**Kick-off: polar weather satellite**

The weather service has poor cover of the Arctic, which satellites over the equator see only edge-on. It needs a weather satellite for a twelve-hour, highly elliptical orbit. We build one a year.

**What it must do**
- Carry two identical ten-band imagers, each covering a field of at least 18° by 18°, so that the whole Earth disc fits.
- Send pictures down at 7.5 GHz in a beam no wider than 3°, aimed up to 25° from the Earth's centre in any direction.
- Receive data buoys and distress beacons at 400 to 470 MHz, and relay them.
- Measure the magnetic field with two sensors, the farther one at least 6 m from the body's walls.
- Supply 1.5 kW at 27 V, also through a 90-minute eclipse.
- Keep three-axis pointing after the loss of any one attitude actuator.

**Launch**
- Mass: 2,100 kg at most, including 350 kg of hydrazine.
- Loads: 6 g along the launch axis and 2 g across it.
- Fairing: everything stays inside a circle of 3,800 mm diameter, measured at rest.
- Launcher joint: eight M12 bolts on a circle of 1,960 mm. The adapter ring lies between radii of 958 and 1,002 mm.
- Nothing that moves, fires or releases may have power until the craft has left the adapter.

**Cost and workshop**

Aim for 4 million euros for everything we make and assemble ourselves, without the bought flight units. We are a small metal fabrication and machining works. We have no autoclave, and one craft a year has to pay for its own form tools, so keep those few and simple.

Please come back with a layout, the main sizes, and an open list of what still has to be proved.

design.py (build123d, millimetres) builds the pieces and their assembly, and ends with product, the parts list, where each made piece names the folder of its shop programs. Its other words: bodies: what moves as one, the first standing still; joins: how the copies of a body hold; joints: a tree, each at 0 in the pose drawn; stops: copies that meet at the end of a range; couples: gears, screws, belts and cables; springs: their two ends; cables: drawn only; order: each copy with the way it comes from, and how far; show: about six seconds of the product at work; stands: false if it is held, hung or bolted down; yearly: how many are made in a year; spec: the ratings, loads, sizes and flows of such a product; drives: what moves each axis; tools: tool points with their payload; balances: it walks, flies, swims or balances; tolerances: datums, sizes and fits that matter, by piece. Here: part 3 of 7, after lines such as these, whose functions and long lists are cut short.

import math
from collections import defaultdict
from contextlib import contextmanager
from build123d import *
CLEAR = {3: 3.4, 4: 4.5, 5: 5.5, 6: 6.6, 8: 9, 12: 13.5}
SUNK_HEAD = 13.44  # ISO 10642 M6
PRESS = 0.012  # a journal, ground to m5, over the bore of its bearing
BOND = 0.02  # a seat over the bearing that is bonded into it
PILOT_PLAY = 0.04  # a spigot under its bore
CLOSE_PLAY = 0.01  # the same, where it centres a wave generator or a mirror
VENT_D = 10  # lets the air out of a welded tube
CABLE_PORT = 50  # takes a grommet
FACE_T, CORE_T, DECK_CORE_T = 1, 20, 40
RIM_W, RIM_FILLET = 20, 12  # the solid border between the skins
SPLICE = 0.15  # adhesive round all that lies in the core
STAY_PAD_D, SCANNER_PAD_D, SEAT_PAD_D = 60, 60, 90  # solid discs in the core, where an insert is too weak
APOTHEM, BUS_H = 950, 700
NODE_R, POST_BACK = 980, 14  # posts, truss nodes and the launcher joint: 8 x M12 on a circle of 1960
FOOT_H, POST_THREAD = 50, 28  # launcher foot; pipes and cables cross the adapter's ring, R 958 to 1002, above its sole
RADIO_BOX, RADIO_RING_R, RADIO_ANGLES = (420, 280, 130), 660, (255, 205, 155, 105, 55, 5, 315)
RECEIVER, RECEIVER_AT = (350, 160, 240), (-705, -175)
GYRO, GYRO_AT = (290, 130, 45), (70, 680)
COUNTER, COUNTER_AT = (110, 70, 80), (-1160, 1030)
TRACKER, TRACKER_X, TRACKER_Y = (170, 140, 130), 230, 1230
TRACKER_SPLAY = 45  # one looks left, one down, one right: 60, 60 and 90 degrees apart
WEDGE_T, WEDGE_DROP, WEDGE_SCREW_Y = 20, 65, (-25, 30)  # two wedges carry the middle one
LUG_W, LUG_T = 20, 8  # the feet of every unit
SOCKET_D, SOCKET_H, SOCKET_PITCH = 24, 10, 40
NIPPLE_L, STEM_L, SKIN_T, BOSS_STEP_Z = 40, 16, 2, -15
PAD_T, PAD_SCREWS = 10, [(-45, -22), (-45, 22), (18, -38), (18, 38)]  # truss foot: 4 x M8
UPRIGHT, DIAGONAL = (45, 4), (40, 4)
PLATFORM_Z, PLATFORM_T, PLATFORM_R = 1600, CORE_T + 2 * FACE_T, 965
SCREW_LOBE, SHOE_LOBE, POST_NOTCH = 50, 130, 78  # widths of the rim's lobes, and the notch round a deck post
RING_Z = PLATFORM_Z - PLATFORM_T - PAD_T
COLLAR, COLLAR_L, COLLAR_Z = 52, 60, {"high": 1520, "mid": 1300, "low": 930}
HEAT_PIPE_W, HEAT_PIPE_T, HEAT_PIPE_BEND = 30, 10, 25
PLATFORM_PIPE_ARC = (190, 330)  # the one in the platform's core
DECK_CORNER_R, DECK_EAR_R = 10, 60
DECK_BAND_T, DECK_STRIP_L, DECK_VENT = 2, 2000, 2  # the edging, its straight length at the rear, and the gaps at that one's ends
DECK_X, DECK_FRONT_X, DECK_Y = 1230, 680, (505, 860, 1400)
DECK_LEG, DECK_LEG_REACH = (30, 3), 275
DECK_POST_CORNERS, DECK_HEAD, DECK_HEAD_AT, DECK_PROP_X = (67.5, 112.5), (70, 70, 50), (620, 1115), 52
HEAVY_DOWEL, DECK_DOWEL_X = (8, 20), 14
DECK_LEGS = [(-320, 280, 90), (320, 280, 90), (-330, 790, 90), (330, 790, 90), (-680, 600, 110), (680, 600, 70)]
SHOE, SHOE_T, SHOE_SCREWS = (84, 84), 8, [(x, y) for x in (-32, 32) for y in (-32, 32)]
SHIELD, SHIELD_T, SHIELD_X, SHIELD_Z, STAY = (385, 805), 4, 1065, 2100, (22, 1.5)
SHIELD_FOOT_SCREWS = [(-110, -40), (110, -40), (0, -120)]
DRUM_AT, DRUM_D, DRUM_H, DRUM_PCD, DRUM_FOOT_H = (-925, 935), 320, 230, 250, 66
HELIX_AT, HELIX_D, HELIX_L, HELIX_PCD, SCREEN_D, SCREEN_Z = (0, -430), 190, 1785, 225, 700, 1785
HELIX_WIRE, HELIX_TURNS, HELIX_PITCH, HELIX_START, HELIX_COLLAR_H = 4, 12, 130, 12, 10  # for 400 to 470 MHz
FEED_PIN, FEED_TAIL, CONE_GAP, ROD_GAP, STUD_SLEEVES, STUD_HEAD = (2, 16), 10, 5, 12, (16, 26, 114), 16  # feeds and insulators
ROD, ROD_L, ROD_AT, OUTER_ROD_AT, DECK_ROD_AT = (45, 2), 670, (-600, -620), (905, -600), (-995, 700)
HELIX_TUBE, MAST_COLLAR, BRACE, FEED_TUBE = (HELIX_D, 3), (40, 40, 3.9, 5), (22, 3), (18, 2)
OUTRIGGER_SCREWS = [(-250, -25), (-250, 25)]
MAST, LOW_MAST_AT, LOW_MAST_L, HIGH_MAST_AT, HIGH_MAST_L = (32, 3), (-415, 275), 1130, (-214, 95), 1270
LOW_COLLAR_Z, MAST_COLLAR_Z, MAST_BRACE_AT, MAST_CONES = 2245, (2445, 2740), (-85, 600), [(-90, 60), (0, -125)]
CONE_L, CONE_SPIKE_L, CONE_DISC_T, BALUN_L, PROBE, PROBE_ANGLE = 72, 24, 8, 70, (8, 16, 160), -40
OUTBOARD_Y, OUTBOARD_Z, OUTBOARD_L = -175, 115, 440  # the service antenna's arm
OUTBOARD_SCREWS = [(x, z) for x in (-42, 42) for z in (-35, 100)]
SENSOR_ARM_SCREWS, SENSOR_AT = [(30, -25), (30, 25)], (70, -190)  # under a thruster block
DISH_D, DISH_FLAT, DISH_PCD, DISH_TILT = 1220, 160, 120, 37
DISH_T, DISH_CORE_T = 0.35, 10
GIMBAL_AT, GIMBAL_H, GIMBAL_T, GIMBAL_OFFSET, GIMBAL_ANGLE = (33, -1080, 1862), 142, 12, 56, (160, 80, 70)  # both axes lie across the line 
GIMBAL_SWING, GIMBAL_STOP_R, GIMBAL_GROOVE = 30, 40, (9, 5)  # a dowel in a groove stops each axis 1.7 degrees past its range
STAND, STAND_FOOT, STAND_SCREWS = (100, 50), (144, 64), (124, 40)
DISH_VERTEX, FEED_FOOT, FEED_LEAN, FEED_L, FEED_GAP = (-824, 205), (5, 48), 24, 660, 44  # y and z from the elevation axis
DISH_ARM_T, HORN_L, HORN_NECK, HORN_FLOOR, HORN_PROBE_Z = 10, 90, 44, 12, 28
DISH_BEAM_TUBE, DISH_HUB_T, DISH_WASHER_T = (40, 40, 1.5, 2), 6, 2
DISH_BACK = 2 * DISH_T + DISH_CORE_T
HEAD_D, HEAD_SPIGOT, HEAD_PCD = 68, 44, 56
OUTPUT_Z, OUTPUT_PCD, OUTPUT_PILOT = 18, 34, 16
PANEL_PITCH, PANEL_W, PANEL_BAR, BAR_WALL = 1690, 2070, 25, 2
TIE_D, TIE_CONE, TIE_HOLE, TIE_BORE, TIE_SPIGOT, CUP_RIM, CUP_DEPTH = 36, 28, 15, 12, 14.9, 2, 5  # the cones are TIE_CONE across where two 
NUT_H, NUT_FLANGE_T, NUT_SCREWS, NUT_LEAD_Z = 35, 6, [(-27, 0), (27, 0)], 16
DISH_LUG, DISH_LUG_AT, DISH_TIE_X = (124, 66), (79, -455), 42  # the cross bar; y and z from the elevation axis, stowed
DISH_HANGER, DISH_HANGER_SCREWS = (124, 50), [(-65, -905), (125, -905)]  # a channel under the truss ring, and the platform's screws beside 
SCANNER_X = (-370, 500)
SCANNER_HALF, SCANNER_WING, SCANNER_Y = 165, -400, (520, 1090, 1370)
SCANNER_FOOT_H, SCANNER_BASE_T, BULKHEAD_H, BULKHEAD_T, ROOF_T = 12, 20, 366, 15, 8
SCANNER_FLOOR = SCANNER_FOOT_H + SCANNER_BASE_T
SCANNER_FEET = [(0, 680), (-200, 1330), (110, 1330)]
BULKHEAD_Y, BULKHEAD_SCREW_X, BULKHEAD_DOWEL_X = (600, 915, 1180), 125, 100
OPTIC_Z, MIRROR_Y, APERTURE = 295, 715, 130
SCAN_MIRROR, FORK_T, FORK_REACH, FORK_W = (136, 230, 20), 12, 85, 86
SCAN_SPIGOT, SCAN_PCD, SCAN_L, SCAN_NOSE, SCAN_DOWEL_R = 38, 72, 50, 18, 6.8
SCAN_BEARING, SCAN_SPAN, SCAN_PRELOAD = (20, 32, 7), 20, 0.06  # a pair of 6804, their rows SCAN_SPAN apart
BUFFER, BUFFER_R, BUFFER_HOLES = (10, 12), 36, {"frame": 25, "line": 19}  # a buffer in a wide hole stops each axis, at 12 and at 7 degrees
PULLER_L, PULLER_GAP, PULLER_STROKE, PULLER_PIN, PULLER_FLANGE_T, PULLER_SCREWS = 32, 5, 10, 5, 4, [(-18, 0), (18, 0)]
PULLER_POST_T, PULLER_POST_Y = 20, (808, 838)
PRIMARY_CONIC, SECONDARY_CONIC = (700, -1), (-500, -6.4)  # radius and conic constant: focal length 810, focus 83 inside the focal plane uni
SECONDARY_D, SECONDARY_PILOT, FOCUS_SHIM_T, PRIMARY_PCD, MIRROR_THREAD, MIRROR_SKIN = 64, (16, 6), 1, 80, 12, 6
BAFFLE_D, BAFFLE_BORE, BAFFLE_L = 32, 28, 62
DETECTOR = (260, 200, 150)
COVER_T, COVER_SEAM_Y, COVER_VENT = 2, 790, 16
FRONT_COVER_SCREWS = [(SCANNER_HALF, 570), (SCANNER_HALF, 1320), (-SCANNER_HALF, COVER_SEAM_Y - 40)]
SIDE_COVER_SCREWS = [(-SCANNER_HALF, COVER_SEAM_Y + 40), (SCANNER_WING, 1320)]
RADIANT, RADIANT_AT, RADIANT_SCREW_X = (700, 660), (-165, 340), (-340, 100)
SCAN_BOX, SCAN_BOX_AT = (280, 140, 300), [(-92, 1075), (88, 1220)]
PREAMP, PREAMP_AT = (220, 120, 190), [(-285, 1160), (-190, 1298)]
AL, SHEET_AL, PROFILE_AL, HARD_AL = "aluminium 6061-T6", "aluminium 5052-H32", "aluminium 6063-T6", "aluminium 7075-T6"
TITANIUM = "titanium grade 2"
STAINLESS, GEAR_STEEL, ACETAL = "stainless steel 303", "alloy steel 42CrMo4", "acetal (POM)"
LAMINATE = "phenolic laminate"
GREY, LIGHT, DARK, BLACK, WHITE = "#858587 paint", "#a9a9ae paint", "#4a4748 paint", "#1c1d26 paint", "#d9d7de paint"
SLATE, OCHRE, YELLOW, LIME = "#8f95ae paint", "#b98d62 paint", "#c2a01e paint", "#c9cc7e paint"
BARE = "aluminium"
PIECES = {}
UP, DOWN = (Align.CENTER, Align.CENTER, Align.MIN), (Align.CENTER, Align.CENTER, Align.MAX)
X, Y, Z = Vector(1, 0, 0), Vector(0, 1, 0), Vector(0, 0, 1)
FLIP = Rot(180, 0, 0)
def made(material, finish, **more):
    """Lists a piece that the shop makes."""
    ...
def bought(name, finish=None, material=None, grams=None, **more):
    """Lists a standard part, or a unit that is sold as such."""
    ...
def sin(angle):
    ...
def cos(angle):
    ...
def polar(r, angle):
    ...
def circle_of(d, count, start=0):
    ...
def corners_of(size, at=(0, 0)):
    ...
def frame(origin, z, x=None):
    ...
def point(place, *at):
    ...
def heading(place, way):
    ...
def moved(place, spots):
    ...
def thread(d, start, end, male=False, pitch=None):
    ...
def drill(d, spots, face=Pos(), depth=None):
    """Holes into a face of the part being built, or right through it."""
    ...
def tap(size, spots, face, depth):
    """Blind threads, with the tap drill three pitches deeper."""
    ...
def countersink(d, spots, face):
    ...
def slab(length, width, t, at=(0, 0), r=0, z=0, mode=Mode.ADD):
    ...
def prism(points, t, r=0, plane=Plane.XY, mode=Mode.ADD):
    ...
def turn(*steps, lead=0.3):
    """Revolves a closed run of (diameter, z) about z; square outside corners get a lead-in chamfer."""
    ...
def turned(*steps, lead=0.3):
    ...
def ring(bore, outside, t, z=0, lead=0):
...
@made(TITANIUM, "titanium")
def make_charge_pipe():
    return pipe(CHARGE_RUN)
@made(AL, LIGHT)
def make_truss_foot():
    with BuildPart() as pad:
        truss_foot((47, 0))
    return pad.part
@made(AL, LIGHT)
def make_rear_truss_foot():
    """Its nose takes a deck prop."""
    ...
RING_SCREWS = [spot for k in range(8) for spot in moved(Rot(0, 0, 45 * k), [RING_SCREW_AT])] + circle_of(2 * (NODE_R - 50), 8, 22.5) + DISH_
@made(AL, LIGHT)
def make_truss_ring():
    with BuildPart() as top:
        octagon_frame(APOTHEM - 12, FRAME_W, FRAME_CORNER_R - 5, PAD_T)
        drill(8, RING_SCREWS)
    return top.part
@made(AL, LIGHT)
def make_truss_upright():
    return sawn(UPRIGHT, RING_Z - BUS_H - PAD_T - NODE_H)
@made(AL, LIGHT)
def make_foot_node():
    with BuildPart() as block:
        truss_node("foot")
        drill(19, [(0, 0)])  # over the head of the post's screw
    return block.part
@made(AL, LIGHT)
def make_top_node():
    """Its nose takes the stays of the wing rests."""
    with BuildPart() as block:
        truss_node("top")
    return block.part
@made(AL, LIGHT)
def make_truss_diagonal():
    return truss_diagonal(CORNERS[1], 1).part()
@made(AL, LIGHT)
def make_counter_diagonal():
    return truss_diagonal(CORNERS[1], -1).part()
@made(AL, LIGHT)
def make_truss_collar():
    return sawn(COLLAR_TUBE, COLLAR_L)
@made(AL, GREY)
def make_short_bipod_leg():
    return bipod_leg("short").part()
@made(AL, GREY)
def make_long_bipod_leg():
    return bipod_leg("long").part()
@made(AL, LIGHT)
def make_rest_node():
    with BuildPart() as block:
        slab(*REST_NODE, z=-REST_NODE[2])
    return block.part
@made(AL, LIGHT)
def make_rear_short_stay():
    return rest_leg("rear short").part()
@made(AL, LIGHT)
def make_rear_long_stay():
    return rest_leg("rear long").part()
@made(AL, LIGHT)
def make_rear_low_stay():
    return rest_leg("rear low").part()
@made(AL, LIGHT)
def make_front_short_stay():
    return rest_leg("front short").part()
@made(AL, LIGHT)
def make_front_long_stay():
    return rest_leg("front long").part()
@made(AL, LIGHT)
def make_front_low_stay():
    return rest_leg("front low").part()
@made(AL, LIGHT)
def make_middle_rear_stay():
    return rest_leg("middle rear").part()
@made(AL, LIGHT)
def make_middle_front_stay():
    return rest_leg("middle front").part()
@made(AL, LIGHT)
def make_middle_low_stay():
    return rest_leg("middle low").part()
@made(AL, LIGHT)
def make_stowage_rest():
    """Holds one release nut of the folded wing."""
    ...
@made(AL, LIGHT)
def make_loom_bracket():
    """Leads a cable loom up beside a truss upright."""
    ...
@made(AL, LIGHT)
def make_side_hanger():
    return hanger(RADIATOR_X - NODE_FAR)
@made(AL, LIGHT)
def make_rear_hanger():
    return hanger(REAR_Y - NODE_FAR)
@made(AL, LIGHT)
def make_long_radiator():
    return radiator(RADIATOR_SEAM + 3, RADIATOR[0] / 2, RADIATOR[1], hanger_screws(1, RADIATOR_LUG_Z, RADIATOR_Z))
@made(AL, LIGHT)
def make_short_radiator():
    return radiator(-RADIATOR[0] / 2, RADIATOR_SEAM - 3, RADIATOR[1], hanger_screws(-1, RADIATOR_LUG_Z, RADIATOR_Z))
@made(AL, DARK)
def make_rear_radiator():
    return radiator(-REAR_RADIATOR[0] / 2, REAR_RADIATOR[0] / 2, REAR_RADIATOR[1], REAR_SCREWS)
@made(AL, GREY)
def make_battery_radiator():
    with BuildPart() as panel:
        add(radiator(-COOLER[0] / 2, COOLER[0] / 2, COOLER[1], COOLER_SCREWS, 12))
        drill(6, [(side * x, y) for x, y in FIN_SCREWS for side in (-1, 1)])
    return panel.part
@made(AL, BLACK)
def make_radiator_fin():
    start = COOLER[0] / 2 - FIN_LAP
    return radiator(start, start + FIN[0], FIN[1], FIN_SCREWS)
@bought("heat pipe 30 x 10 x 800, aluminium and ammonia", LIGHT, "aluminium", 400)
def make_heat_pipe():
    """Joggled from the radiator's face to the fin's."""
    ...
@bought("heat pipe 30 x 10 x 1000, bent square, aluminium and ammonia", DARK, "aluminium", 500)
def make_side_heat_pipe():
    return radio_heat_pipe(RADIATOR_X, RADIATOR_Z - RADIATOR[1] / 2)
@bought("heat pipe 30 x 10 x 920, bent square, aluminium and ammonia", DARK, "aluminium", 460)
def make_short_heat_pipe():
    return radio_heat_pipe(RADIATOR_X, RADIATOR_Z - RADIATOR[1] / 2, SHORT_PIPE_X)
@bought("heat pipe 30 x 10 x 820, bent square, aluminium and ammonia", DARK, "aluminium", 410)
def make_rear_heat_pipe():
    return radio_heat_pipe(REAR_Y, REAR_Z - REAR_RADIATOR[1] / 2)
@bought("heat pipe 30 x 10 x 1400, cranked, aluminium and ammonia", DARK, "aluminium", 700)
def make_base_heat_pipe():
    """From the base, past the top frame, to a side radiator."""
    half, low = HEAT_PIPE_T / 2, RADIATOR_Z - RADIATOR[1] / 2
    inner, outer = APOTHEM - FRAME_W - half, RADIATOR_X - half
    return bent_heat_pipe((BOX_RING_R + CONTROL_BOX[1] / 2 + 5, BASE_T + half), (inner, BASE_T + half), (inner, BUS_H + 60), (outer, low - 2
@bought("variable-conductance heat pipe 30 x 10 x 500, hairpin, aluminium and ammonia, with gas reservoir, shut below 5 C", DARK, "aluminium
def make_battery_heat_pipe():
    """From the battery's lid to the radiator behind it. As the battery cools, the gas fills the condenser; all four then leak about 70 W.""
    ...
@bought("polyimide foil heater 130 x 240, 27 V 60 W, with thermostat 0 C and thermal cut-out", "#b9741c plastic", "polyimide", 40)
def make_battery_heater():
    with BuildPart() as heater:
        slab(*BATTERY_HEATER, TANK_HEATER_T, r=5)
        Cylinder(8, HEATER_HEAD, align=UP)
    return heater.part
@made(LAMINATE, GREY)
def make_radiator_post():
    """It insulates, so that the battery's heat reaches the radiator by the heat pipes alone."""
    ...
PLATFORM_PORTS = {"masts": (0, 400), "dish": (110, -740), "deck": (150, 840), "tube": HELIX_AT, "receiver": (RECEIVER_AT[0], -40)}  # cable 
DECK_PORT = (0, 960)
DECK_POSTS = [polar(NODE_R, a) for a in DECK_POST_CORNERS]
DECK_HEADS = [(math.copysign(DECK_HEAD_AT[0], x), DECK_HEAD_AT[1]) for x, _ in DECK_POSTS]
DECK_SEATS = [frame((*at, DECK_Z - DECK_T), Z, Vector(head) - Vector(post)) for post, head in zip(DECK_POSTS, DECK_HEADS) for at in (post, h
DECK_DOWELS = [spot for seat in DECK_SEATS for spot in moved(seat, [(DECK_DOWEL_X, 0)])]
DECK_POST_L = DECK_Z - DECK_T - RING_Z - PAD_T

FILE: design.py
STAND_SPOTS = moved(STAND_PLACE, corners_of(STAND_SCREWS))
RIM_SHOES = [(x, y) for x, y, _ in DECK_LEGS[2:]]
PLATFORM_SCREWS = [spot for place in RADIO_PLACES for spot in moved(place, feet_of(RADIO_BOX))]
PLATFORM_SCREWS += [spot for place in LEG_FEET + MAST_FEET for spot in moved(place, SHOE_SCREWS)]
PLATFORM_SCREWS += moved(Pos(*RECEIVER_AT), feet_of(RECEIVER)) + moved(Pos(*HELIX_AT), circle_of(HELIX_PCD, 6)) + moved(OUTRIGGER, OUTRIGGER_SCREWS)
RIM_THREADS = STAND_SPOTS + [spot for spot in PLATFORM_SCREWS if any(math.dist(spot, shoe) < SHOE_LOBE / 2 for shoe in RIM_SHOES)]
PLATFORM_INSERTS = {6: [spot for spot in PLATFORM_SCREWS if spot not in RIM_THREADS], CLEAR[12]: [ROD_AT]}


def platform_opening():
    with BuildSketch() as opening:
        Circle(PLATFORM_R - RIM_W - RIM_FILLET)
        for width, spots in ((SCREW_LOBE, RING_SCREWS + STAND_SPOTS), (SHOE_LOBE, RIM_SHOES)):
            for x, y in spots:
                SlotCenterPoint(polar(NODE_R, math.degrees(math.atan2(y, x))), (x, y), width + 2 * RIM_FILLET, mode=Mode.SUBTRACT)
        offset(amount=RIM_FILLET)
    return opening.sketch


def platform_pipe(width):
    start, end = PLATFORM_PIPE_ARC
    with BuildPart() as bar:
        with BuildSketch(Plane.XZ.rotated((0, 0, start))), Locations((RADIO_RING_R, CORE_T / 2)):
            Rectangle(width, CORE_T)
        revolve(axis=Axis.Z, revolution_arc=end - start)
    return bar.part


@made(AL, GREY)
def make_antenna_platform():
    """Either skin of the platform."""
    with BuildPart() as disc:
        Cylinder(PLATFORM_R, FACE_T, align=UP)
        drill(POST_NOTCH, DECK_POSTS)
        drill(CLEAR[8], RING_SCREWS)
        drill(CLEAR[6], RIM_THREADS)
        drill(VENT_D, [LOW_MAST_AT])
        drill(CABLE_PORT, PLATFORM_PORTS.values())
        insert_pockets(PLATFORM_INSERTS)
    return disc.part


@made(AL, GREY)
def make_platform_rim():
    """The platform's border; its lobes take the truss ring's screws, the gimbal's foot and the four outer deck legs."""
    with BuildPart() as rim:
        Cylinder(PLATFORM_R, CORE_T, align=UP)
        extrude(platform_opening(), CORE_T, mode=Mode.SUBTRACT)
        drill(POST_NOTCH, DECK_POSTS)
        drill(CLEAR[8], RING_SCREWS)
        drill(6, RIM_THREADS)
    return rim.part


@bought(honeycomb(CORE_T, 2.6), BARE, "aluminium", 5100)
def make_platform_core():
    with BuildPart() as core:
        with BuildSketch():
            add(platform_opening())
            offset(amount=-SPLICE)
        extrude(amount=CORE_T)
        add(platform_pipe(HEAT_PIPE_W + 2 * SPLICE), mode=Mode.SUBTRACT)
        drill(VENT_D, [LOW_MAST_AT])
        drill(CABLE_PORT, PLATFORM_PORTS.values())
        insert_pockets(PLATFORM_INSERTS)
    return core.part


@bought("heat pipe 30 x 20 x 1600, H section, bent to an arc, aluminium and ammonia", BARE, "aluminium", 900)
def make_platform_heat_pipe():
    """It shares the front transponder's heat between its two neighbours, which have pipes to the radiators."""
    return platform_pipe(HEAT_PIPE_W)


@made(AL, GREY)
def make_strut_shoe():
    with BuildPart() as pad:
        slab(*SHOE, SHOE_T, r=10)
        drill(CLEAR[6], SHOE_SCREWS)
        drill(VENT_D, [(0, 0)])
    return pad.part


def deck_seat():
    """One of the four faces to which the deck is screwed and dowelled."""
    tap(12, [(0, 0)], Pos(), POST_THREAD)
    drill(HEAVY_DOWEL[0], [(DECK_DOWEL_X, 0)], depth=HEAVY_DOWEL[1] / 2 + 2)


@made(AL, SLATE)
def make_deck_post():
    """Takes the deck's weight straight into a truss upright."""
    with BuildPart() as post:
        stock((UPRIGHT[0], 0), DECK_POST_L, -DECK_POST_L)
        deck_seat()
    return post.part


@made(AL, SLATE)
def make_deck_head():
    """Held behind the scanners' weight by a prop and a tie."""
    with BuildPart() as head:
        slab(*DECK_HEAD, z=-DECK_HEAD[2])
        deck_seat()
    return head.part


def deck_prop(k):
    return Strut(DIAGONAL, point(node(DECK_POST_CORNERS[k], BUS_H + PAD_T), DECK_PROP_X, 0), Z, point(DECK_SEATS[2 * k + 1], 0, 0, -DECK_HEAD[2]), Z)


def deck_tie(k):
    post, head = DECK_SEATS[2 * k:2 * k + 2]
    way = heading(post, X)
    return Strut(DIAGONAL, point(post, COLLAR / 2, 0, COLLAR_L / 2 - DECK_POST_L), way, point(head, -DECK_HEAD[0] / 2, 0, -DECK_HEAD[2] / 2), way)


@made(AL, DARK)
def make_deck_prop():
    return deck_prop(0).part()


@made(AL, DARK)
def make_deck_tie():
    return deck_tie(0).part()


DECK_STRUT = Strut(DECK_LEG, (0, 0, SHOE_T), Z, point(LEG_HEAD, 0, 0, SHOE_T), Z)


@made(AL, SLATE)
def make_deck_strut():
    return DECK_STRUT.part()


SCANNER_SPOTS = [spot for x in SCANNER_X for spot in moved(Pos(x, 0), SCANNER_FEET)]
DECK_INSERTS = {
    6: [spot for shoe in [foot * LEG_HEAD for foot in LEG_FEET] + [BRACE_FOOT] for spot in moved(shoe, SHOE_SCREWS)]
    + [spot for place in SHIELD_PLACES for spot in moved(place, SHIELD_FOOT_SCREWS)]
    + [spot for place in TRACKER_PLACES[::2] for spot in moved(place, feet_of(TRACKER))]
    + moved(GYRO_PLACE, feet_of(GYRO)) + moved(COUNTER_PLACE, feet_of(COUNTER)),
    CLEAR[6]: WEDGE_SCREWS,
    CLEAR[8]: moved(Pos(*DRUM_AT), circle_of(DRUM_PCD, 4, 45)),
    CLEAR[12]: [DECK_ROD_AT],
}


def deck_outline(inset=0):
    side = [(DECK_FRONT_X, DECK_Y[0]), (DECK_X, DECK_Y[1]), (DECK_X, DECK_Y[2])]
    with BuildSketch() as outline:
        Polygon(*side, *[(-x, y) for x, y in reversed(side)], align=None)
        with Locations(DECK_ROD_AT):
            Circle(DECK_EAR_R)
        fillet(outline.vertices().filter_by(lambda v: abs(v.Y - DECK_ROD_AT[1]) > 1), DECK_CORNER_R)
        if inset:
            offset(amount=-inset)
    return outline.sketch


@made(AL, OCHRE)
def make_scanner_deck():
    """Either skin of the deck."""
    with BuildPart() as deck:
        extrude(deck_outline(), FACE_T)
        drill(CABLE_PORT, [DECK_PORT])
        drill(CLEAR[12], DECK_POSTS + DECK_HEADS)
        drill(CLEAR[8], DECK_DOWELS + SCANNER_SPOTS)
        insert_pockets(DECK_INSERTS)
    return deck.part


@made(PROFILE_AL, OCHRE)
def make_deck_band():
    """With the strip it closes the deck's edge; the core vents between the two."""
    with BuildPart() as band:
        extrude(deck_outline(), DECK_CORE_T)
        extrude(deck_outline(DECK_BAND_T), DECK_CORE_T, mode=Mode.SUBTRACT)
        slab(DECK_STRIP_L + 2 * DECK_VENT, 4 * DECK_BAND_T, DECK_CORE_T, (0, DECK_Y[2]), mode=Mode.SUBTRACT)
    return band.part


@made(PROFILE_AL, OCHRE)
def make_deck_strip():
    with BuildPart() as strip:
        Box(DECK_CORE_T, DECK_BAND_T, DECK_STRIP_L)
    return strip.part


@bought(honeycomb(DECK_CORE_T, 1.9), BARE, "aluminium", 7600)
def make_deck_core():
    with BuildPart() as core:
        extrude(deck_outline(DECK_BAND_T + SPLICE), DECK_CORE_T)
        drill(CABLE_PORT, [DECK_PORT])
        pockets(SEAT_PAD_D, DECK_POSTS + DECK_HEADS)
        pockets(SCANNER_PAD_D, SCANNER_SPOTS)
        insert_pockets(DECK_INSERTS)
    return core.part


@made(AL, BARE)
def make_scanner_pad():
    return ring(CLEAR[8], SCANNER_PAD_D, DECK_CORE_T, lead=0.3)


@made(AL, BARE)
def make_seat_pad():
    """In the deck, over each post and head; its dowel hole is reamed with theirs."""
    with BuildPart() as pad:
        add(ring(CLEAR[12], SEAT_PAD_D, DECK_CORE_T, lead=0.3))
        drill(HEAVY_DOWEL[0], [(DECK_DOWEL_X, 0)])
    return pad.part


@made(AL, SLATE)
def make_sun_shield():
    with BuildPart() as plate:
        slab(*SHIELD, SHIELD_T, r=3)
    return plate.part


def shield_brace(side):
    return Strut(STAY, (side * 20, -245, SHIELD_T), Z, (side * 145, 0, 400), Y)


@made(AL, OCHRE)
def make_shield_foot():
    with BuildPart() as foot:
        prism([(-150, 0), (-150, -60), (-45, -275), (45, -275), (150, -60), (150, 0)], SHIELD_T)
        drill(CLEAR[6], SHIELD_FOOT_SCREWS)
        drill(VENT_D, [tuple(shield_brace(side).ends[0])[:2] for side in (-1, 1)])
    return foot.part


@made(AL, WHITE)
def make_left_shield_brace():
    return shield_brace(-1).part()


@made(AL, WHITE)
def make_right_shield_brace():
    return shield_brace(1).part()


@bought("relay transponder 27 V 60 W", GREY, "aluminium", 21000)
def make_transponder():
    return unit(RADIO_BOX, 4, sockets=3)


@bought("data collection and distress receiver 27 V 25 W, 400 to 470 MHz", LIGHT, "aluminium", 14000)
def make_receiver():
    """Its sockets take the helix's lead, the supply, and the lead to the transponder that relays what it hears."""
    (length, width, height), frames = RECEIVER, 9
    with BuildPart() as case:
        unit_case(RECEIVER, frames - 1, sockets=3)
        with Locations(frame((0, -width / 2, height / 2), -Y, X)), GridLocations((length - 2 * LUG_W) / frames, height / 5, frames, 5):
            Cylinder(5, 3, align=UP)  # the screw heads of its frames
    return case.part


@bought("fibre gyro package 27 V 20 W", DARK, "aluminium", 2500)
def make_gyro():
    with BuildPart() as case:
        unit_case(GYRO)
        with Locations((0, 0, GYRO[2])), GridLocations(SOCKET_PITCH, 0, 6, 1):
            Box(6, GYRO[1], 4, align=UP)  # the ribs of its lid
    return case.part


@bought("particle counter 27 V 2 W", "#2c5a8c paint", "aluminium", 700)
def make_particle_counter():
    return unit(COUNTER)


@bought("electrostatic analyser 27 V 2 W", LIGHT, "aluminium", 700)
def make_plasma_sensor():
    return unit(COUNTER)


@bought("star tracker 27 V 8 W, with baffle", BLACK, "aluminium", 4000)
def make_star_tracker():
    with BuildPart() as tracker:
        unit_case(TRACKER)
        with Locations(frame((0, TRACKER[1] / 2, TRACKER[2] / 2 + 4), Y)):
            Cone(40, 62, 120, align=UP)
            Cone(36, 60, 120, align=UP, mode=Mode.SUBTRACT)
    return tracker.part


@made(AL, DARK)
def make_tracker_wedge():
    seat = Pos(0, -WEDGE_DROP) * Rot(0, 0, -TRACKER_SPLAY)
    back, front = moved(seat, [(-TRACKER[1] / 2, 0), (TRACKER[1] / 2, 0)])
    edge = frame((0, 0, WEDGE_T / 2), Y, X)
    with BuildPart() as wedge:
        prism([back, front, (front[0], 0), (back[0], 0)], WEDGE_T)
        tap(6, [(y, 0) for y in WEDGE_SCREW_Y], edge, 17)
        tap(6, [(0, 0)], seat * edge * FLIP, 14)
    return wedge.part


@bought("cosmic ray spectrometer 27 V 12 W", SLATE, "aluminium", 19000, threads=[thread(8, (*at, 0), (*at, 16)) for at in circle_of(DRUM_PCD, 4, 45)])
def make_spectrometer():
    with BuildPart() as drum:
        turn((0, -SOCKET_H), (SOCKET_D, -SOCKET_H), (SOCKET_D, 0), (DRUM_D, 0), (DRUM_D, DRUM_H - 40), (DRUM_D + 14, DRUM_H - 40), (DRUM_D + 14, DRUM_H - 28),
             (DRUM_D, DRUM_H - 28), (DRUM_D - 24, DRUM_H), (0, DRUM_H), lead=2)
        drill(8, circle_of(DRUM_PCD, 4, 45), FLIP, 16)
    return drum.part


@made(AL, "#a85c14 paint")
def make_spectrometer_foot():
    return turned((CLEAR[8], 0), (60, 0), (60, 10), (36, DRUM_FOOT_H), (CLEAR[8], DRUM_FOOT_H))


# ======== Antennas: each stands on an insulator and takes the core of its coaxial lead; the braid goes to the metal under it

SCREEN_TOP = Pos(*HELIX_AT, SCREEN_Z + SHIELD_T)
HELIX_R = (HELIX_D - HELIX_WIRE) / 2 - HELIX_TUBE[1] - 0.1
HELIX_TAG = (8, 6, 5)
HELIX_FEED_AT = (HELIX_R - 2.6, -HELIX_TAG[1] / 2)


@made(LAMINATE, GREY, inside=DARK)
def make_antenna_tube():
    """Former and radome of the helix."""
    return sawn(HELIX_TUBE, PLATFORM_Z + SHOE_T + HELIX_L - SCREEN_Z - SHIELD_T)


@made("brass C260", "brass")
def make_helix_wire():
    with BuildPart() as wire:
        with BuildLine() as path:
            coil = Helix(HELIX_PITCH, HELIX_TURNS * HELIX_PITCH, HELIX_R)
        with BuildSketch(Plane(coil @ 0, z_dir=Y)):
            Circle(HELIX_WIRE / 2)
        sweep(path=path.wire(), is_frenet=True)
    return wire.part


@made("brass C260", "brass")
def make_helix_tag():
    """Sits on the feed's pin and takes the end of the wire."""
    with BuildPart() as tag:
        slab(*HELIX_TAG)
        drill(FEED_PIN[0], [(0, 0)])
    return tag.part


@made(AL, GREY)
def make_antenna_pedestal():
    return sawn(HELIX_TUBE, SCREEN_Z - PLATFORM_Z - SHOE_T)


@made(AL, GREY)
def make_antenna_collar():
    return ring(HELIX_D + 0.3, HELIX_D + 20, HELIX_COLLAR_H)


@bought("coaxial feed-through M6, 50 ohm, PTFE insulated, with sprung pin 2 and lead", "gold", "brass", 4, threads=[thread(6, (0, 0, 0), (0, 0, -FEED_TAIL), male=True)])
def make_feed_through():
    d, top = FEED_PIN
    return turned((0, -FEED_TAIL), (6, -FEED_TAIL), (6, 0), (9, 0), (9, 3), (d, 3), (d, top), (0, top), lead=0)


def stud_mount(sleeve):
    """Its head grounds the braid; the live stud runs through a PTFE sleeve."""
    return turned((0, -STUD_HEAD), (12, -STUD_HEAD), (12, -8), (24, -8), (24, 0), (13, 0), (13, sleeve), (8, sleeve), (8, sleeve + 24), (0, sleeve + 24), lead=0)


STUD_MOUNT = "coaxial antenna stud mount M8, insulated for {} mm, with TNC socket"
STUD_THREADS = [[thread(8, (0, 0, sleeve), (0, 0, sleeve + 24), male=True)] for sleeve in STUD_SLEEVES]


@bought(STUD_MOUNT.format(STUD_SLEEVES[0]), "nickel", "brass", 55, threads=STUD_THREADS[0])
def make_short_stud_mount():
    return stud_mount(STUD_SLEEVES[0])


@bought(STUD_MOUNT.format(STUD_SLEEVES[1]), "nickel", "brass", 61, threads=STUD_THREADS[1])
def make_middle_stud_mount():
    return stud_mount(STUD_SLEEVES[1])


@bought(STUD_MOUNT.format(STUD_SLEEVES[2]), "nickel", "brass", 112, threads=STUD_THREADS[2])
def make_long_stud_mount():
    return stud_mount(STUD_SLEEVES[2])


@made(LAMINATE, LIGHT)
def make_rod_insulator():
    return ring(CLEAR[12], ROD[0], ROD_GAP)


@made(LAMINATE, LIME)
def make_cone_insulator():
    return ring(10, 50, CONE_GAP)


@made(AL, GREY)
def make_antenna_flange():
    with BuildPart() as flange:
        add(ring(HELIX_D - 20, HELIX_PCD + 22, SHOE_T))
        drill(CLEAR[6], circle_of(HELIX_PCD, 6))
    return flange.part


@made(AL, GREY)
def make_antenna_screen():
    with BuildPart() as disc:
        Cylinder(SCREEN_D / 2, SHIELD_T, align=UP)
        drill(6, [HELIX_FEED_AT])
    return disc.part


@made(AL, LIGHT)
def make_antenna_probe():
    with BuildPart() as probe:
        slab(*PROBE)
    return probe.part


@made(AL, LIGHT)
def make_rod_antenna():
    return sawn(ROD, ROD_L)

PIECES["Deck rod antenna"] = {**PIECES["Rod antenna"], "finish": LIME}
ROD_PLUG_T = 5


@made(AL, BARE)
def make_rod_plug():
    bore = ROD[0] - 2 * ROD[1] - 0.2
    return turned((8, 0), (ROD[0], 0), (ROD[0], ROD_PLUG_T), (bore, ROD_PLUG_T), (bore, 22), (8, 22))


@made(AL, GREY)
def make_rod_outrigger():
    with BuildPart() as arm:
        prism([(30, -25), (30, 25), (-270, 45), (-270, -45)], SHOE_T, r=10)
        drill(CLEAR[12], [(0, 0)])
        drill(CLEAR[6], OUTRIGGER_SCREWS)
    return arm.part


@made(AL, SLATE)
def make_rod_screen():
    return ring(CLEAR[12], 175, SHOE_T)


@made(AL, LIGHT)
def make_rod_foot():
    return ring(CLEAR[12], 140, SKIN_T)


@made(AL, DARK)
def make_rod_balun():
    return turned((CLEAR[12], 0), (130, 0), (130, 10), (30, BALUN_L), (CLEAR[12], BALUN_L))


@made(AL, SLATE)
def make_low_mast():
    return sawn(MAST, LOW_MAST_L)


@made(AL, SLATE)
def make_high_mast():
    return sawn(MAST, HIGH_MAST_L)


@made(AL, SLATE)
def make_mast_collar():
    return sawn(MAST_COLLAR, COLLAR_L)


MAST_BRACE = Strut(BRACE, point(BRACE_FOOT, 0, 0, SHOE_T), Z, (HIGH_MAST_AT[0], HIGH_MAST_AT[1] + 48, PLATFORM_Z + SHOE_T + HIGH_MAST_L), Z)


@made(AL, SLATE)
def make_mast_brace():
    return MAST_BRACE.part()


@made(AL, SLATE)
def make_mast_head():
    with BuildPart() as head:
        prism([(28, -150), (28, 85), (-115, 85), (-115, 35), (-28, 0), (-28, -150)], SHOE_T, r=10)
        drill(VENT_D, MAST_CONES)
    return head.part


@made(AL, SLATE)
def make_mast_cap():
    return ring(6, 100, CONE_DISC_T)


@made(AL, DARK)
def make_cone_screen():
    return ring(CLEAR[6], 125, SKIN_T)


@made(AL, LIME)
def make_cone_antenna():
    (d, depth), tip = FEED_PIN, CONE_L + CONE_SPIKE_L
    return turned((d, 0), (50, 0), (50, 10), (16, CONE_L), (8, CONE_L), (8, tip), (0, tip), (0, depth), (d, depth))


@made(AL, GREY)
def make_outboard_foot():
    with BuildPart() as foot:
        slab(110, 210, SHOE_T, (0, 50), r=8)
        drill(CLEAR[6], OUTBOARD_SCREWS)
        drill(VENT_D, [(0, 0), (0, 125)])
    return foot.part


OUTBOARD_BAR, SENSOR_POST_L, SENSOR_POST_AT = (50, 30, 3, 4), 150, 340
SPUR_AT, SPUR_L, ANTENNA_STEM_L, STEM_PORT_Z = 125, 95, 135, 115
STEM_SEAT = frame((OUTBOARD_BAR[0] / 2 + SPUR_L - 20, -OUTBOARD_BAR[1] / 2, SPUR_AT), -Y, X)  # the cone hangs 80 outside the adapter's ring
OUTBOARD_BRACE = Strut(BRACE, (0, 125, SHOE_T), Z, (0, 34, SHOE_T + OUTBOARD_L), Z)
SUN_SENSORS = [(0, -42), (0, 42)]


@made(AL, LIGHT)
def make_outboard_arm():
    return sawn(OUTBOARD_BAR, OUTBOARD_L)


@made(AL, LIGHT)
def make_outboard_brace():
    return OUTBOARD_BRACE.part()


@made(AL, LIGHT)
def make_outboard_tip():
    with BuildPart() as tip:
        slab(64, 78, SHOE_T, (0, 16), r=6)
    return tip.part


@made(AL, LIGHT)
def make_sensor_post():
    return sawn(OUTBOARD_BAR, SENSOR_POST_L)


@made(AL, LIGHT)
def make_sensor_plate():
    with BuildPart() as plate:
        slab(64, 130, SHOE_T, r=20)
        drill(CLEAR[6], SUN_SENSORS)
        drill(VENT_D, [(0, 0)])
    return plate.part


@bought("sun sensor 27 V 1 W", BLACK, "aluminium", 200, threads=[thread(6, (0, 0, 0), (0, 0, 14))])
def make_sun_sensor():
    return turned((6, 0), (48, 0), (48, 28), (30, 40), (0, 40), (0, 14), (6, 14), lead=0)


@made(AL, GREY)
def make_antenna_spur():
    return sawn(OUTBOARD_BAR, SPUR_L)


@made(AL, GREY)
def make_antenna_stem():
    with BuildPart() as stem:
        stock(BRACE, ANTENNA_STEM_L)
        drill(8, [(0, 0)], frame((-BRACE[0] / 2, 0, STEM_PORT_Z), -X), BRACE[0] / 2)
    return stem.part


SENSOR_SEAT = Pos(*SENSOR_AT) * Rot(0, 0, 45)


@made(AL, GREY)
def make_sensor_arm():
    with BuildPart() as arm:
        prism([(14, 40), (46, 40), (46, -60), (84, -180), (52, -190), (14, -65)], SHOE_T, r=5)
        prism(moved(SENSOR_SEAT, [(-56, -36), (56, -36), (56, 36), (-56, 36)]), SHOE_T, r=5)
        drill(CLEAR[6], SENSOR_ARM_SCREWS)
        drill(6, moved(SENSOR_SEAT, feet_of(COUNTER)))
    return arm.part


def dish_bowl():
    """The room in front of the dish: a paraboloid about the horn's mouth, cut off flat where the hub lies."""
    beam, focal = Vector(-sin(DISH_OFFSET), 0, cos(DISH_OFFSET)), DISH_FOCUS.length * cos(DISH_OFFSET) ** 2
    sink = (DISH_FLAT / 2) ** 2 / (4 * DISH_FOCUS.Y)
    apex = Vector(DISH_FOCUS.X, 0, DISH_FOCUS.Y - sink) - beam * focal
    reach = 1.5 * DISH_D
    height = reach ** 2 / (4 * focal)
    with BuildPart() as bowl:
        with BuildSketch(Plane(apex, x_dir=Y.cross(beam), z_dir=-Y)):
            with BuildLine():
                Bezier((0, 0), (reach / 2, 0), (reach, height))
                Polyline((reach, height), (0, height), (0, 0))
            make_face()
        revolve(axis=Axis(apex, beam))
        split(bisect_by=Plane.XY)
    return bowl.part


def dish_layer(t, hole):
    bowl = dish_bowl()
    with BuildPart() as dish:
        Cylinder(DISH_D / 2, DISH_D / 4)
        add(Pos(0, 0, -t) * bowl, mode=Mode.INTERSECT)
        add(bowl, mode=Mode.SUBTRACT)
        drill(hole, circle_of(DISH_PCD, 4, 45), depth=t)
    return dish.part


@made(SHEET_AL, LIGHT)
def make_dish():
    """Either skin of an offset reflector; at 7.5 GHz its beam is 2.4 degrees wide."""
    return dish_layer(DISH_T, CLEAR[5])


@bought("flexible aluminium honeycomb sheet 10 thick, vented, 34 kg/m3, 1.2 m2", BARE, "aluminium", 400)
def make_dish_core():
    """Cut with a knife, and draped between the skins while they are bonded on their punch."""
    return dish_layer(DISH_CORE_T, 10)


@bought("aluminium round spacer M5 x 10, plain, outside 10")
def make_dish_spacer():
    """Keeps a hub screw from crushing the core."""
    return ring(5.3, 10, DISH_CORE_T)


@bought("thick washer DIN 7349 5.3 x 15 x 2", "stainless steel", "stainless steel", 2.4)
def make_dish_washer():
    return ring(5.3, 15, DISH_WASHER_T)


@made(AL, LIGHT)
def make_dish_hub():
    with BuildPart() as hub:
        Cylinder(DISH_FLAT / 2 - 8, DISH_HUB_T, align=UP)
        drill(5, circle_of(DISH_PCD, 4, 45))
    return hub.part


def output_seat(face=Pos(), depth=None):
    """What a gimbal shaft's flange is screwed to."""
    drill(OUTPUT_PILOT, [(0, 0)], face, depth)
    drill(CLEAR[4], circle_of(OUTPUT_PCD, 4, 45), face, depth)


def stop_groove(face, start, end, depth):
    with BuildSketch(Plane(face)) as groove:
        with BuildLine(mode=Mode.PRIVATE) as path:
            CenterArc((0, 0), GIMBAL_STOP_R, start - 1, end - start + 2)
        SlotArc(path.edge(), GIMBAL_GROOVE[0])
    extrude(groove.sketch, depth, dir=heading(face, -Z), mode=Mode.SUBTRACT)


@made(AL, LIGHT)
def make_dish_arm():
    """Reaches from the elevation shaft, round the dish's low edge, to the cross bar of the launch lock."""
    (y, z), half = DISH_LUG_AT, DISH_LUG[1] / 2
    neck = [(108, -240), (108, z - half), (y + PANEL_BAR / 2, z - half), (y + PANEL_BAR / 2, z + half), (68, z + half), (68, -285), (20, -110)]
    under_feed = moved(FEED_SEAT, [(-40, 0), (40, 0)])
    with BuildPart() as arm:
        prism(moved(DISH_HANGING, neck) + [(-60, 22), *under_feed, (55, 14), (56, -12), (44, -38), (22, -54), (-12, -56)], DISH_ARM_T)
        output_seat()
        stop_groove(Pos(0, 0, DISH_ARM_T), -ELEVATION_RANGE[1], -ELEVATION_RANGE[0], DISH_ARM_T)
    return arm.part


@made(AL, LIGHT)
def make_dish_lock_lug():
    """A cross bar with a cone at each end; the two hold the dish sideways as well, so the gimbal doesn't."""
    with BuildPart() as lug:
        slab(*DISH_LUG, PANEL_BAR, z=-PANEL_BAR / 2)
        drill(TIE_HOLE, circle_of(2 * DISH_TIE_X, 2))
    return lug.part


def dish_beam():
    """In the dish arm's plane: from under the hub to the cross bar."""
    start, way = point(DISH_SEAT, 8 - DISH_FLAT / 2, -DISH_BACK - DISH_HUB_T - DISH_BEAM_TUBE[0] / 2), heading(DISH_SEAT, X)
    face = heading(DISH_HANGING, X)
    return Strut(DISH_BEAM_TUBE, start, way, start + way * ((DISH_LUG_AT[0] - PANEL_BAR / 2 - start.dot(face)) / way.dot(face)), face)


@made(AL, LIGHT)
def make_dish_beam():
    return dish_beam().part()


def channel(size, length, z, y=0):
    slab(*size, length, (0, y), z=z)
    slab(size[0] - 2 * GIMBAL_T, size[1], length, (0, y + GIMBAL_T), z=z, mode=Mode.SUBTRACT)

@made(AL, GREY)
def make_dish_hanger():
    with BuildPart() as hanging:
        channel(DISH_HANGER, RING_Z - DISH_HANGER_PLACE.position.Z + 40, -40, DISH_HANGER[1] / 2)
        for seat in DISH_NUTS.values():
            drill(6, NUT_SCREWS, seat, GIMBAL_T)
    return hanging.part


@made(AL, LIGHT)
def make_feed_foot():
    with BuildPart() as foot:
        slab(80, 21, SHIELD_T, r=4)
        drill(VENT_D + 3, [(-FEED_GAP / 2, 0), (FEED_GAP / 2, 0)])
    return foot.part


@made(AL, LIGHT)
def make_feed_spacer():
    with BuildPart() as spacer:
        slab(80, 30, SHOE_T, r=8)
        drill(FEED_TUBE[0] + 0.4, [(-FEED_GAP / 2, 0), (FEED_GAP / 2, 0)])
    return spacer.part


@made(AL, LIGHT)
def make_feed_tube():
    return sawn(FEED_TUBE, FEED_L)


FEED_HEAD_T, FEED_HEAD_HOLES, FEED_SPACER_Z = 20, [(12, 24), (-16, 38)], 590
HORN_FACE = HORN_SEAT * frame((0, 0, FEED_HEAD_T / 2), Y, Z)


@made(AL, LIGHT)
def make_feed_head():
    with BuildPart() as head:
        prism([(38, 0), (38, 25), (0, 62), (-60, 62), *moved(HORN_SEAT, [(22, 0), (-22, 0)]), (-38, 0)], FEED_HEAD_T)
        tap(6, [(0, 0)], HORN_FACE, 12)
        drill(20, FEED_HEAD_HOLES)
    return head.part


HORN_PROBE = frame((HORN_NECK / 2, 0, HORN_PROBE_Z), X)


@made(AL, LIGHT)
def make_feed_horn():
    """A round guide of 30 with its probe a quarter wave from the floor, in which the screw's head is sunk."""
    with BuildPart() as horn:
        turn((CLEAR[6], 0), (HORN_NECK, 0), (HORN_NECK, 45), (70, HORN_L - 4), (70, HORN_L), (66, HORN_L), (30, 40), (30, HORN_FLOOR), (11, HORN_FLOOR),
             (11, HORN_FLOOR - 6), (CLEAR[6], HORN_FLOOR - 6), lead=0)
        drill(6, [(0, 0)], HORN_PROBE, HORN_NECK / 2)
    return horn.part


@bought("screw-in waveguide probe M6, 50 ohm, PTFE insulated, with SMA socket", "gold", "brass", 5, threads=[thread(6, (0, 0, 0), (0, 0, -7), male=True)])
def make_horn_probe():
    return turned((0, -16), (2, -16), (2, -7), (6, -7), (6, 0), (9, 0), (9, SOCKET_H), (0, SOCKET_H), lead=0)


@made(AL, BARE)
def make_gimbal_bracket():
    """Sits on the azimuth shaft and carries the elevation gear head, and the stop dowel of each."""
    (long, short, width), height = GIMBAL_ANGLE, GIMBAL_H - OUTPUT_Z
    seat = frame((GIMBAL_T - GIMBAL_OFFSET, 0, height), X, Y)
    with BuildPart() as bracket:
        slab(short, width, GIMBAL_T, (short / 2 - GIMBAL_OFFSET, 0))
        slab(GIMBAL_T, width, long, (GIMBAL_T / 2 - GIMBAL_OFFSET, 0))
        output_seat(Pos(0, 0, GIMBAL_T), GIMBAL_T)
        drill(HEAD_SPIGOT, [(0, 0)], seat, GIMBAL_T)
        drill(CLEAR[5], circle_of(HEAD_PCD, 4, 45), seat, GIMBAL_T)
        drill(HEAVY_DOWEL[0], [(0, -GIMBAL_STOP_R)], seat, GIMBAL_T)
        drill(HEAVY_DOWEL[0], [(-GIMBAL_STOP_R, 0)], FLIP, GIMBAL_T)
    return bracket.part


@made(AL, GREY)
def make_gimbal_stand():
    """A channel that holds the azimuth gear head."""
    seat = STAND_PLACE.inverse() * AZIMUTH * Pos(0, 0, GIMBAL_T)
    height = seat.position.Z + 40 - SHOE_T
    with BuildPart() as stand:
        channel(STAND, height, SHOE_T)
        drill(HEAD_SPIGOT, [(0, 0)], seat, GIMBAL_T)
        drill(CLEAR[5], circle_of(HEAD_PCD, 4, 45), seat, GIMBAL_T)
        stop_groove(seat, 180 - GIMBAL_SWING, 180 + GIMBAL_SWING, GIMBAL_GROOVE[1])
    return stand.part


@made(AL, GREY)
def make_gimbal_foot():
    with BuildPart() as foot:
        slab(*STAND_FOOT, SHOE_T, r=10)
        drill(CLEAR[6], corners_of(STAND_SCREWS))
    return foot.part


# ======== Scanners

SCANNER_PLAN = [(-SCANNER_HALF, SCANNER_Y[0]), (SCANNER_HALF, SCANNER_Y[0]), (SCANNER_HALF, SCANNER_Y[2]), (SCANNER_WING, SCANNER_Y[2]),
                (SCANNER_WING, SCANNER_Y[1]), (-SCANNER_HALF, SCANNER_Y[1])]


def cover_screw(x, y, z, out=0):
    side = math.copysign(1, x)
    return frame((x + side * out, y, z), X * side, Y)


def scanner_plate(t):
    """Base and roof have one outline, with threads in the edge for the covers and the cooler."""
    prism(SCANNER_PLAN, t, r=COVER_T + 1)
    for x, y in FRONT_COVER_SCREWS + SIDE_COVER_SCREWS:
        tap(4, [(0, 0)], cover_screw(x, y, t / 2), 10)
    tap(4, [(x, 0) for x in RADIANT_SCREW_X], frame((0, SCANNER_Y[2], t / 2), Y, X), 12)


@made(AL, WHITE)
def make_scanner_base():
    with BuildPart() as base:
        scanner_plate(SCANNER_BASE_T)
        drill(8, SCANNER_FEET)
        drill(CLEAR[6], BULKHEAD_SCREWS + [(0, y) for y in PULLER_POST_Y])
        drill(HEAVY_DOWEL[0], BULKHEAD_DOWELS)
    return base.part


ROOF_PORT = (90, 1000)


@made(AL, WHITE)
def make_scanner_roof():
    with BuildPart() as roof:
        scanner_plate(ROOF_T)
        slab(200, 200, ROOF_T, (0, MIRROR_Y + 5), r=50, mode=Mode.SUBTRACT)  # the optical port
        drill(CABLE_PORT, [ROOF_PORT])
        drill(CLEAR[6], BULKHEAD_SCREWS)
        countersink(SUNK_HEAD, SUNK_ROOF_SCREWS, Pos(0, 0, ROOF_T))
        drill(6, [spot for place in SCAN_BOX_PLACES for spot in moved(place, feet_of(SCAN_BOX))])
        drill(6, [spot for at in PREAMP_AT for spot in moved(Pos(*at), feet_of(PREAMP))])
    return roof.part


@made(TITANIUM, "titanium")
def make_scanner_foot():
    """Keeps the deck's heat out of the scanner."""
    return ring(CLEAR[8], 30, SCANNER_FOOT_H, lead=0.3)


BULKHEAD_PORT = (-110, -150)


def bulkhead():
    """Its origin is on the optical axis."""
    low = SCANNER_FLOOR - OPTIC_Z
    slab(2 * SCANNER_HALF - 4, BULKHEAD_H, BULKHEAD_T, (0, low + BULKHEAD_H / 2))
    drill(CABLE_PORT, [BULKHEAD_PORT])
    for y, out in ((low, -Y), (low + BULKHEAD_H, Y)):
        tap(6, [(-BULKHEAD_SCREW_X, 0), (BULKHEAD_SCREW_X, 0)], frame((0, y, BULKHEAD_T / 2), out, X), 14)
    drill(HEAVY_DOWEL[0], [(-BULKHEAD_DOWEL_X, 0), (BULKHEAD_DOWEL_X, 0)], frame((0, low, BULKHEAD_T / 2), -Y, X), HEAVY_DOWEL[1] / 2 + 2)


def scan_seat():
    drill(SCAN_SPIGOT, [(0, 0)])
    drill(4, circle_of(SCAN_PCD, 3))


@made(AL, BARE)
def make_scan_bulkhead():
    with BuildPart() as plate:
        bulkhead()
        scan_seat()
        drill(BUFFER_HOLES["frame"], [(-BUFFER_R, 0)])
    return plate.part


@made(AL, BARE)
def make_spider_bulkhead():
    with BuildPart() as plate:
        bulkhead()
        with BuildSketch():
            Circle(APERTURE / 2 + 5)
            Circle(20, mode=Mode.SUBTRACT)
            with PolarLocations(APERTURE / 3, 3, 90):
                Rectangle(2 * APERTURE / 3, 12, mode=Mode.SUBTRACT)
        extrude(amount=BULKHEAD_T, mode=Mode.SUBTRACT)
        drill(SECONDARY_PILOT[0], [(0, 0)], Pos(0, 0, BULKHEAD_T), SECONDARY_PILOT[1])
        drill(CLEAR[6], [(0, 0)])
    return plate.part


@made(AL, BARE)
def make_mirror_bulkhead():
    with BuildPart() as plate:
        bulkhead()
        drill(BAFFLE_D, [(0, 0)])
        drill(CLEAR[4], circle_of(PRIMARY_PCD, 3))
        drill(6, feet_of(DETECTOR))
    return plate.part


def mirror_blank(bore, d, t, conic):
    """A turned and figured mirror, t thick at the rim; a negative radius is convex."""
    def sag(r):
        radius, k = conic
        return r ** 2 / (radius * (1 + math.sqrt(1 - (1 + k) * (r / radius) ** 2)))

    with BuildSketch(Plane.XZ) as half:
        with BuildLine():
            face = Spline(*[(r, t + sag(r) - sag(d / 2)) for r in ((bore + (d - bore) * n / 8) / 2 for n in range(9))])
            Polyline(face @ 0, (bore / 2, 0), (d / 2, 0), face @ 1)
        make_face()
    revolve(half.sketch, Axis.Z)


@made(AL, "polished aluminium")
def make_primary_mirror():
    with BuildPart() as primary:
        mirror_blank(BAFFLE_D, APERTURE, 24, PRIMARY_CONIC)
        tap(4, circle_of(PRIMARY_PCD, 3), FLIP, MIRROR_THREAD)
    return primary.part


@made(AL, "polished aluminium")
def make_secondary_mirror():
    d, length = SECONDARY_PILOT
    with BuildPart() as secondary:
        mirror_blank(0, SECONDARY_D, 18.7, SECONDARY_CONIC)
        turn((0, -length), (d - CLOSE_PLAY, -length), (d - CLOSE_PLAY, 1), (0, 1))
        tap(6, [(0, 0)], Pos(0, 0, -length) * FLIP, MIRROR_THREAD)
    return secondary.part


@made(AL, BARE)
def make_focus_shim():
    """Lapped to suit on the collimator: 0.01 of it moves the focus 0.06."""
    return ring(SECONDARY_PILOT[0] + 1, 38, FOCUS_SHIM_T)


@made(AL, "black anodised aluminium")
def make_baffle_tube():
    """Centres the primary, and lets the detectors see nothing but the secondary."""
    d = BAFFLE_D - CLOSE_PLAY
    return turned((BAFFLE_BORE, -BAFFLE_L), (d, -BAFFLE_L), (d, BULKHEAD_T), (40, BULKHEAD_T), (40, BULKHEAD_T + 3), (BAFFLE_BORE, BULKHEAD_T + 3))


DETECTOR_SOCKET = frame((0, -DETECTOR[1] / 2 - SOCKET_H, DETECTOR[2] / 2), -Y)


@bought("focal plane unit 27 V 60 W: beam splitters, filters and detectors for ten bands, with Stirling cooler", BLACK, "aluminium", 12000)
def make_focal_plane():
    with BuildPart() as case:
        unit_case(DETECTOR, sockets=0)
        with Locations(DETECTOR_SOCKET):
            Cylinder(SOCKET_D / 2, SOCKET_H, align=DOWN)
        drill(PRIMARY_PCD + 20, [(0, 0)], FLIP, 20)  # its window
    return case.part


@bought("thermal strap of copper foils 100 x 4, U shape 25 high, 4 W/K", "copper", "copper", 470)
def make_thermal_strap():
    """Takes the focal plane's heat to the radiant cooler, and no load back."""
    gap = SCANNER_Y[2] - BULKHEAD_Y[2] - BULKHEAD_T - DETECTOR[2]
    with BuildPart() as strap:
        fold([(-30, 2), (30, 2), (30, gap - 2), (-30, gap - 2)], 4, 100, Plane.XZ.offset(-50), r=6)
    return strap.part


@made(AL, "polished aluminium")
def make_scan_mirror():
    width, length, t = SCAN_MIRROR
    with BuildPart() as plate:
        slab(width, length, t, r=50, z=-t / 2)
        for at in corners_of((50, 100)):
            slab(44, 72, t - MIRROR_SKIN, at, r=12, z=-t / 2, mode=Mode.SUBTRACT)  # lightened from behind
        for side in (-1, 1):
            edge = frame((side * width / 2, 0, 0), X * side, Y)
            tap(6, [(0, 0)], edge, 14)
            drill(3, [(SCAN_DOWEL_R, 0)], edge, 7)
        tap(4, [(0, 0)], MIRROR_BUFFER, 8)
        drill(PULLER_PIN, [(0, 0)], frame((0, length / 2, 0), Y), 8)
    return plate.part


@bought("buffer 10 x 12 with one M4 stud, silicone", "black rubber", "silicone", 3, threads=[thread(4, (0, 0, 0), (0, 0, -6), male=True)])
def make_scan_buffer():
    return turned((0, -6), (4, -6), (4, 0), (BUFFER[0], 0), BUFFER, (0, BUFFER[1]), lead=0)


PIN_PULLER = "resettable pin puller, pin 5, stroke 10, two initiators 27 V 1 A"


@bought(PIN_PULLER, BARE, "aluminium", 55)
def make_puller_body():
    with BuildPart() as body:
        Cylinder(12.5, PULLER_L, align=UP)
        slab(46, PULLER_POST_T, PULLER_FLANGE_T, r=5)
        drill(CLEAR[4], PULLER_SCREWS)
        drill(PULLER_PIN, [(0, 0)], Pos(0, 0, PULLER_L), PULLER_L - PULLER_FLANGE_T)
    return body.part


@bought(PIN_PULLER, "stainless steel", "stainless steel", 5)
def make_puller_pin():
    """Set out into the scan mirror's end, it locks both axes for launch."""
    return ring(0, PULLER_PIN - 0.06, PULLER_L - PULLER_FLANGE_T, PULLER_FLANGE_T, lead=0.5)


@made(AL, BARE)
def make_puller_post():
    (near, far), seat = PULLER_POST_Y, Location(Plane.YZ).inverse() * PULLER_PLACE
    with BuildPart() as post:
        prism([(near - 12, SCANNER_FLOOR), (far + 12, SCANNER_FLOOR), *moved(seat, [(25, 0, -14), (25, 0), (-25, 0)])], PULLER_POST_T,
              plane=Plane.XY.offset(-PULLER_POST_T / 2))
        tap(4, PULLER_SCREWS, seat, 8)
        tap(6, [(y, 0) for y in PULLER_POST_Y], frame((0, SCANNER_FLOOR, 0), -Y, X), 14)
    return post.part


FORK_HALF = SCAN_MIRROR[0] / 2 + SCAN_NOSE - FORK_T  # to the inner face of an arm
FORK_SCREWS = [(-FORK_REACH - FORK_T / 2, y) for y in (-28, 28)]


@made(AL, BARE)
def make_scan_fork_web():
    with BuildPart() as web:
        slab(2 * FORK_HALF, FORK_W, FORK_T)
        drill(6, [(0, 0)])
        drill(3, [(SCAN_DOWEL_R, 0)], FLIP, 5)  # blind, so the dowel is shut in
        drill(4, [(-BUFFER_R, 0)])
        for side in (-1, 1):
            tap(5, [(y, 0) for _, y in FORK_SCREWS], frame((side * FORK_HALF, 0, FORK_T / 2), X * side, Y), 12)
    return web.part


@made(AL, BARE)
def make_scan_fork_arm():
    length = FORK_REACH + FORK_T + FORK_W / 2
    with BuildPart() as arm:
        slab(length, FORK_W, FORK_T, ((FORK_W - length) / 2, 0))
        fillet(arm.edges().filter_by(Axis.Z).group_by(Axis.X)[-1], 15)
        scan_seat()
        drill(BUFFER_HOLES["line"], [polar(BUFFER_R, -45)])
        drill(CLEAR[5], FORK_SCREWS)
    return arm.part


SCAN_BEARING_Z, STATOR_Z, RESOLVER_Z, SCAN_FLANGE_T = 14, -34, -49, 6
SCAN_SEAT_Z, RACE_GAP, SHAFT_NOSE = SCAN_BEARING_Z - SCAN_SPAN - SCAN_BEARING[2], SCAN_SPAN - SCAN_BEARING[2], SCAN_NOSE - 0.2


@made(AL, BARE)
def make_scan_housing():
    spigot, seat, lip = SCAN_SPIGOT - PILOT_PLAY, SCAN_SEAT_Z, SCAN_BEARING_Z + 2
    with BuildPart() as housing:
        turn((28, lip), (spigot, lip), (spigot, 0), (84, 0), (84, -SCAN_FLANGE_T), (58, -SCAN_FLANGE_T), (58, -SCAN_L), (50.05, -SCAN_L), (50.05, STATOR_Z + 14),
             (48, STATOR_Z + 14), (48, seat), (SCAN_BEARING[1] + BOND, seat), (SCAN_BEARING[1] + BOND, SCAN_BEARING_Z), (28, SCAN_BEARING_Z))
        drill(CLEAR[4], circle_of(SCAN_PCD, 3))
        drill(4.5, [(0, 0)], frame((0, 30, STATOR_Z - 2.5), Y), 10)  # the motor's lead
    return housing.part


@made(STAINLESS, "stainless steel")
def make_scan_shaft():
    journal, seat = SCAN_BEARING[0] + PRESS, SCAN_SEAT_Z
    with BuildPart() as shaft:
        turn((CLEAR[6], SHAFT_NOSE), (19.6, SHAFT_NOSE), (19.6, SCAN_BEARING_Z + 2), (journal, SCAN_BEARING_Z + 1), (journal, seat), (23, seat), (23, seat - 2),
             (29, seat - 2), (29, STATOR_Z + 16), (25.96, STATOR_Z + 16), (25.96, -SCAN_L), (CLEAR[6], -SCAN_L))
        drill(3, [(SCAN_DOWEL_R, 0)], Pos(0, 0, SHAFT_NOSE), 7)
    return shaft.part


@made(STAINLESS, "stainless steel")
def make_scan_spacer():
    """The shaft's screw draws it against the inner rings."""
    return ring(SCAN_BEARING[0] + 0.1, 23.5, SCAN_NOSE - SCAN_BEARING_Z)


@made(STAINLESS, "stainless steel")
def make_outer_race_spacer():
    return ring(28, SCAN_BEARING[1] - 0.1, RACE_GAP)


@made(STAINLESS, "stainless steel")
def make_inner_race_spacer():
    """Ground to suit its pair, 0.03 to 0.09 shorter than the outer one, which preloads them back to back with 80 N."""
    return ring(SCAN_BEARING[0] + 0.1, 23.5, RACE_GAP - SCAN_PRELOAD)


@made(STAINLESS, "stainless steel")
def make_balance_ring():
    """In the encoder's cartridge, it offsets the motor on the fork's other arm."""
    return ring(34.5, 50, 14, lead=0.3)


TORQUE_MOTOR = "vacuum-potted frameless motor 27 V, 50 x 14, bore 26, 0.42 N m, 1.2 at peak"
RESOLVER = "frameless inductive angle encoder 50 x 8, bore 26, 5 V"


@bought(TORQUE_MOTOR, "copper", "laminated silicon steel", 114)
def make_scan_stator():
    return turned((35, 0), (37.6, 0), (37.6, -4), (46.8, -4), (46.8, 0), (50, 0), (50, 14), (46.8, 14), (46.8, 18), (37.6, 18), (37.6, 14), (35, 14), lead=0)


@bought(TORQUE_MOTOR, "nickel", "steel ring with neodymium magnets", 49)
def make_scan_rotor():
    return ring(26, 33.8, 18, -2)
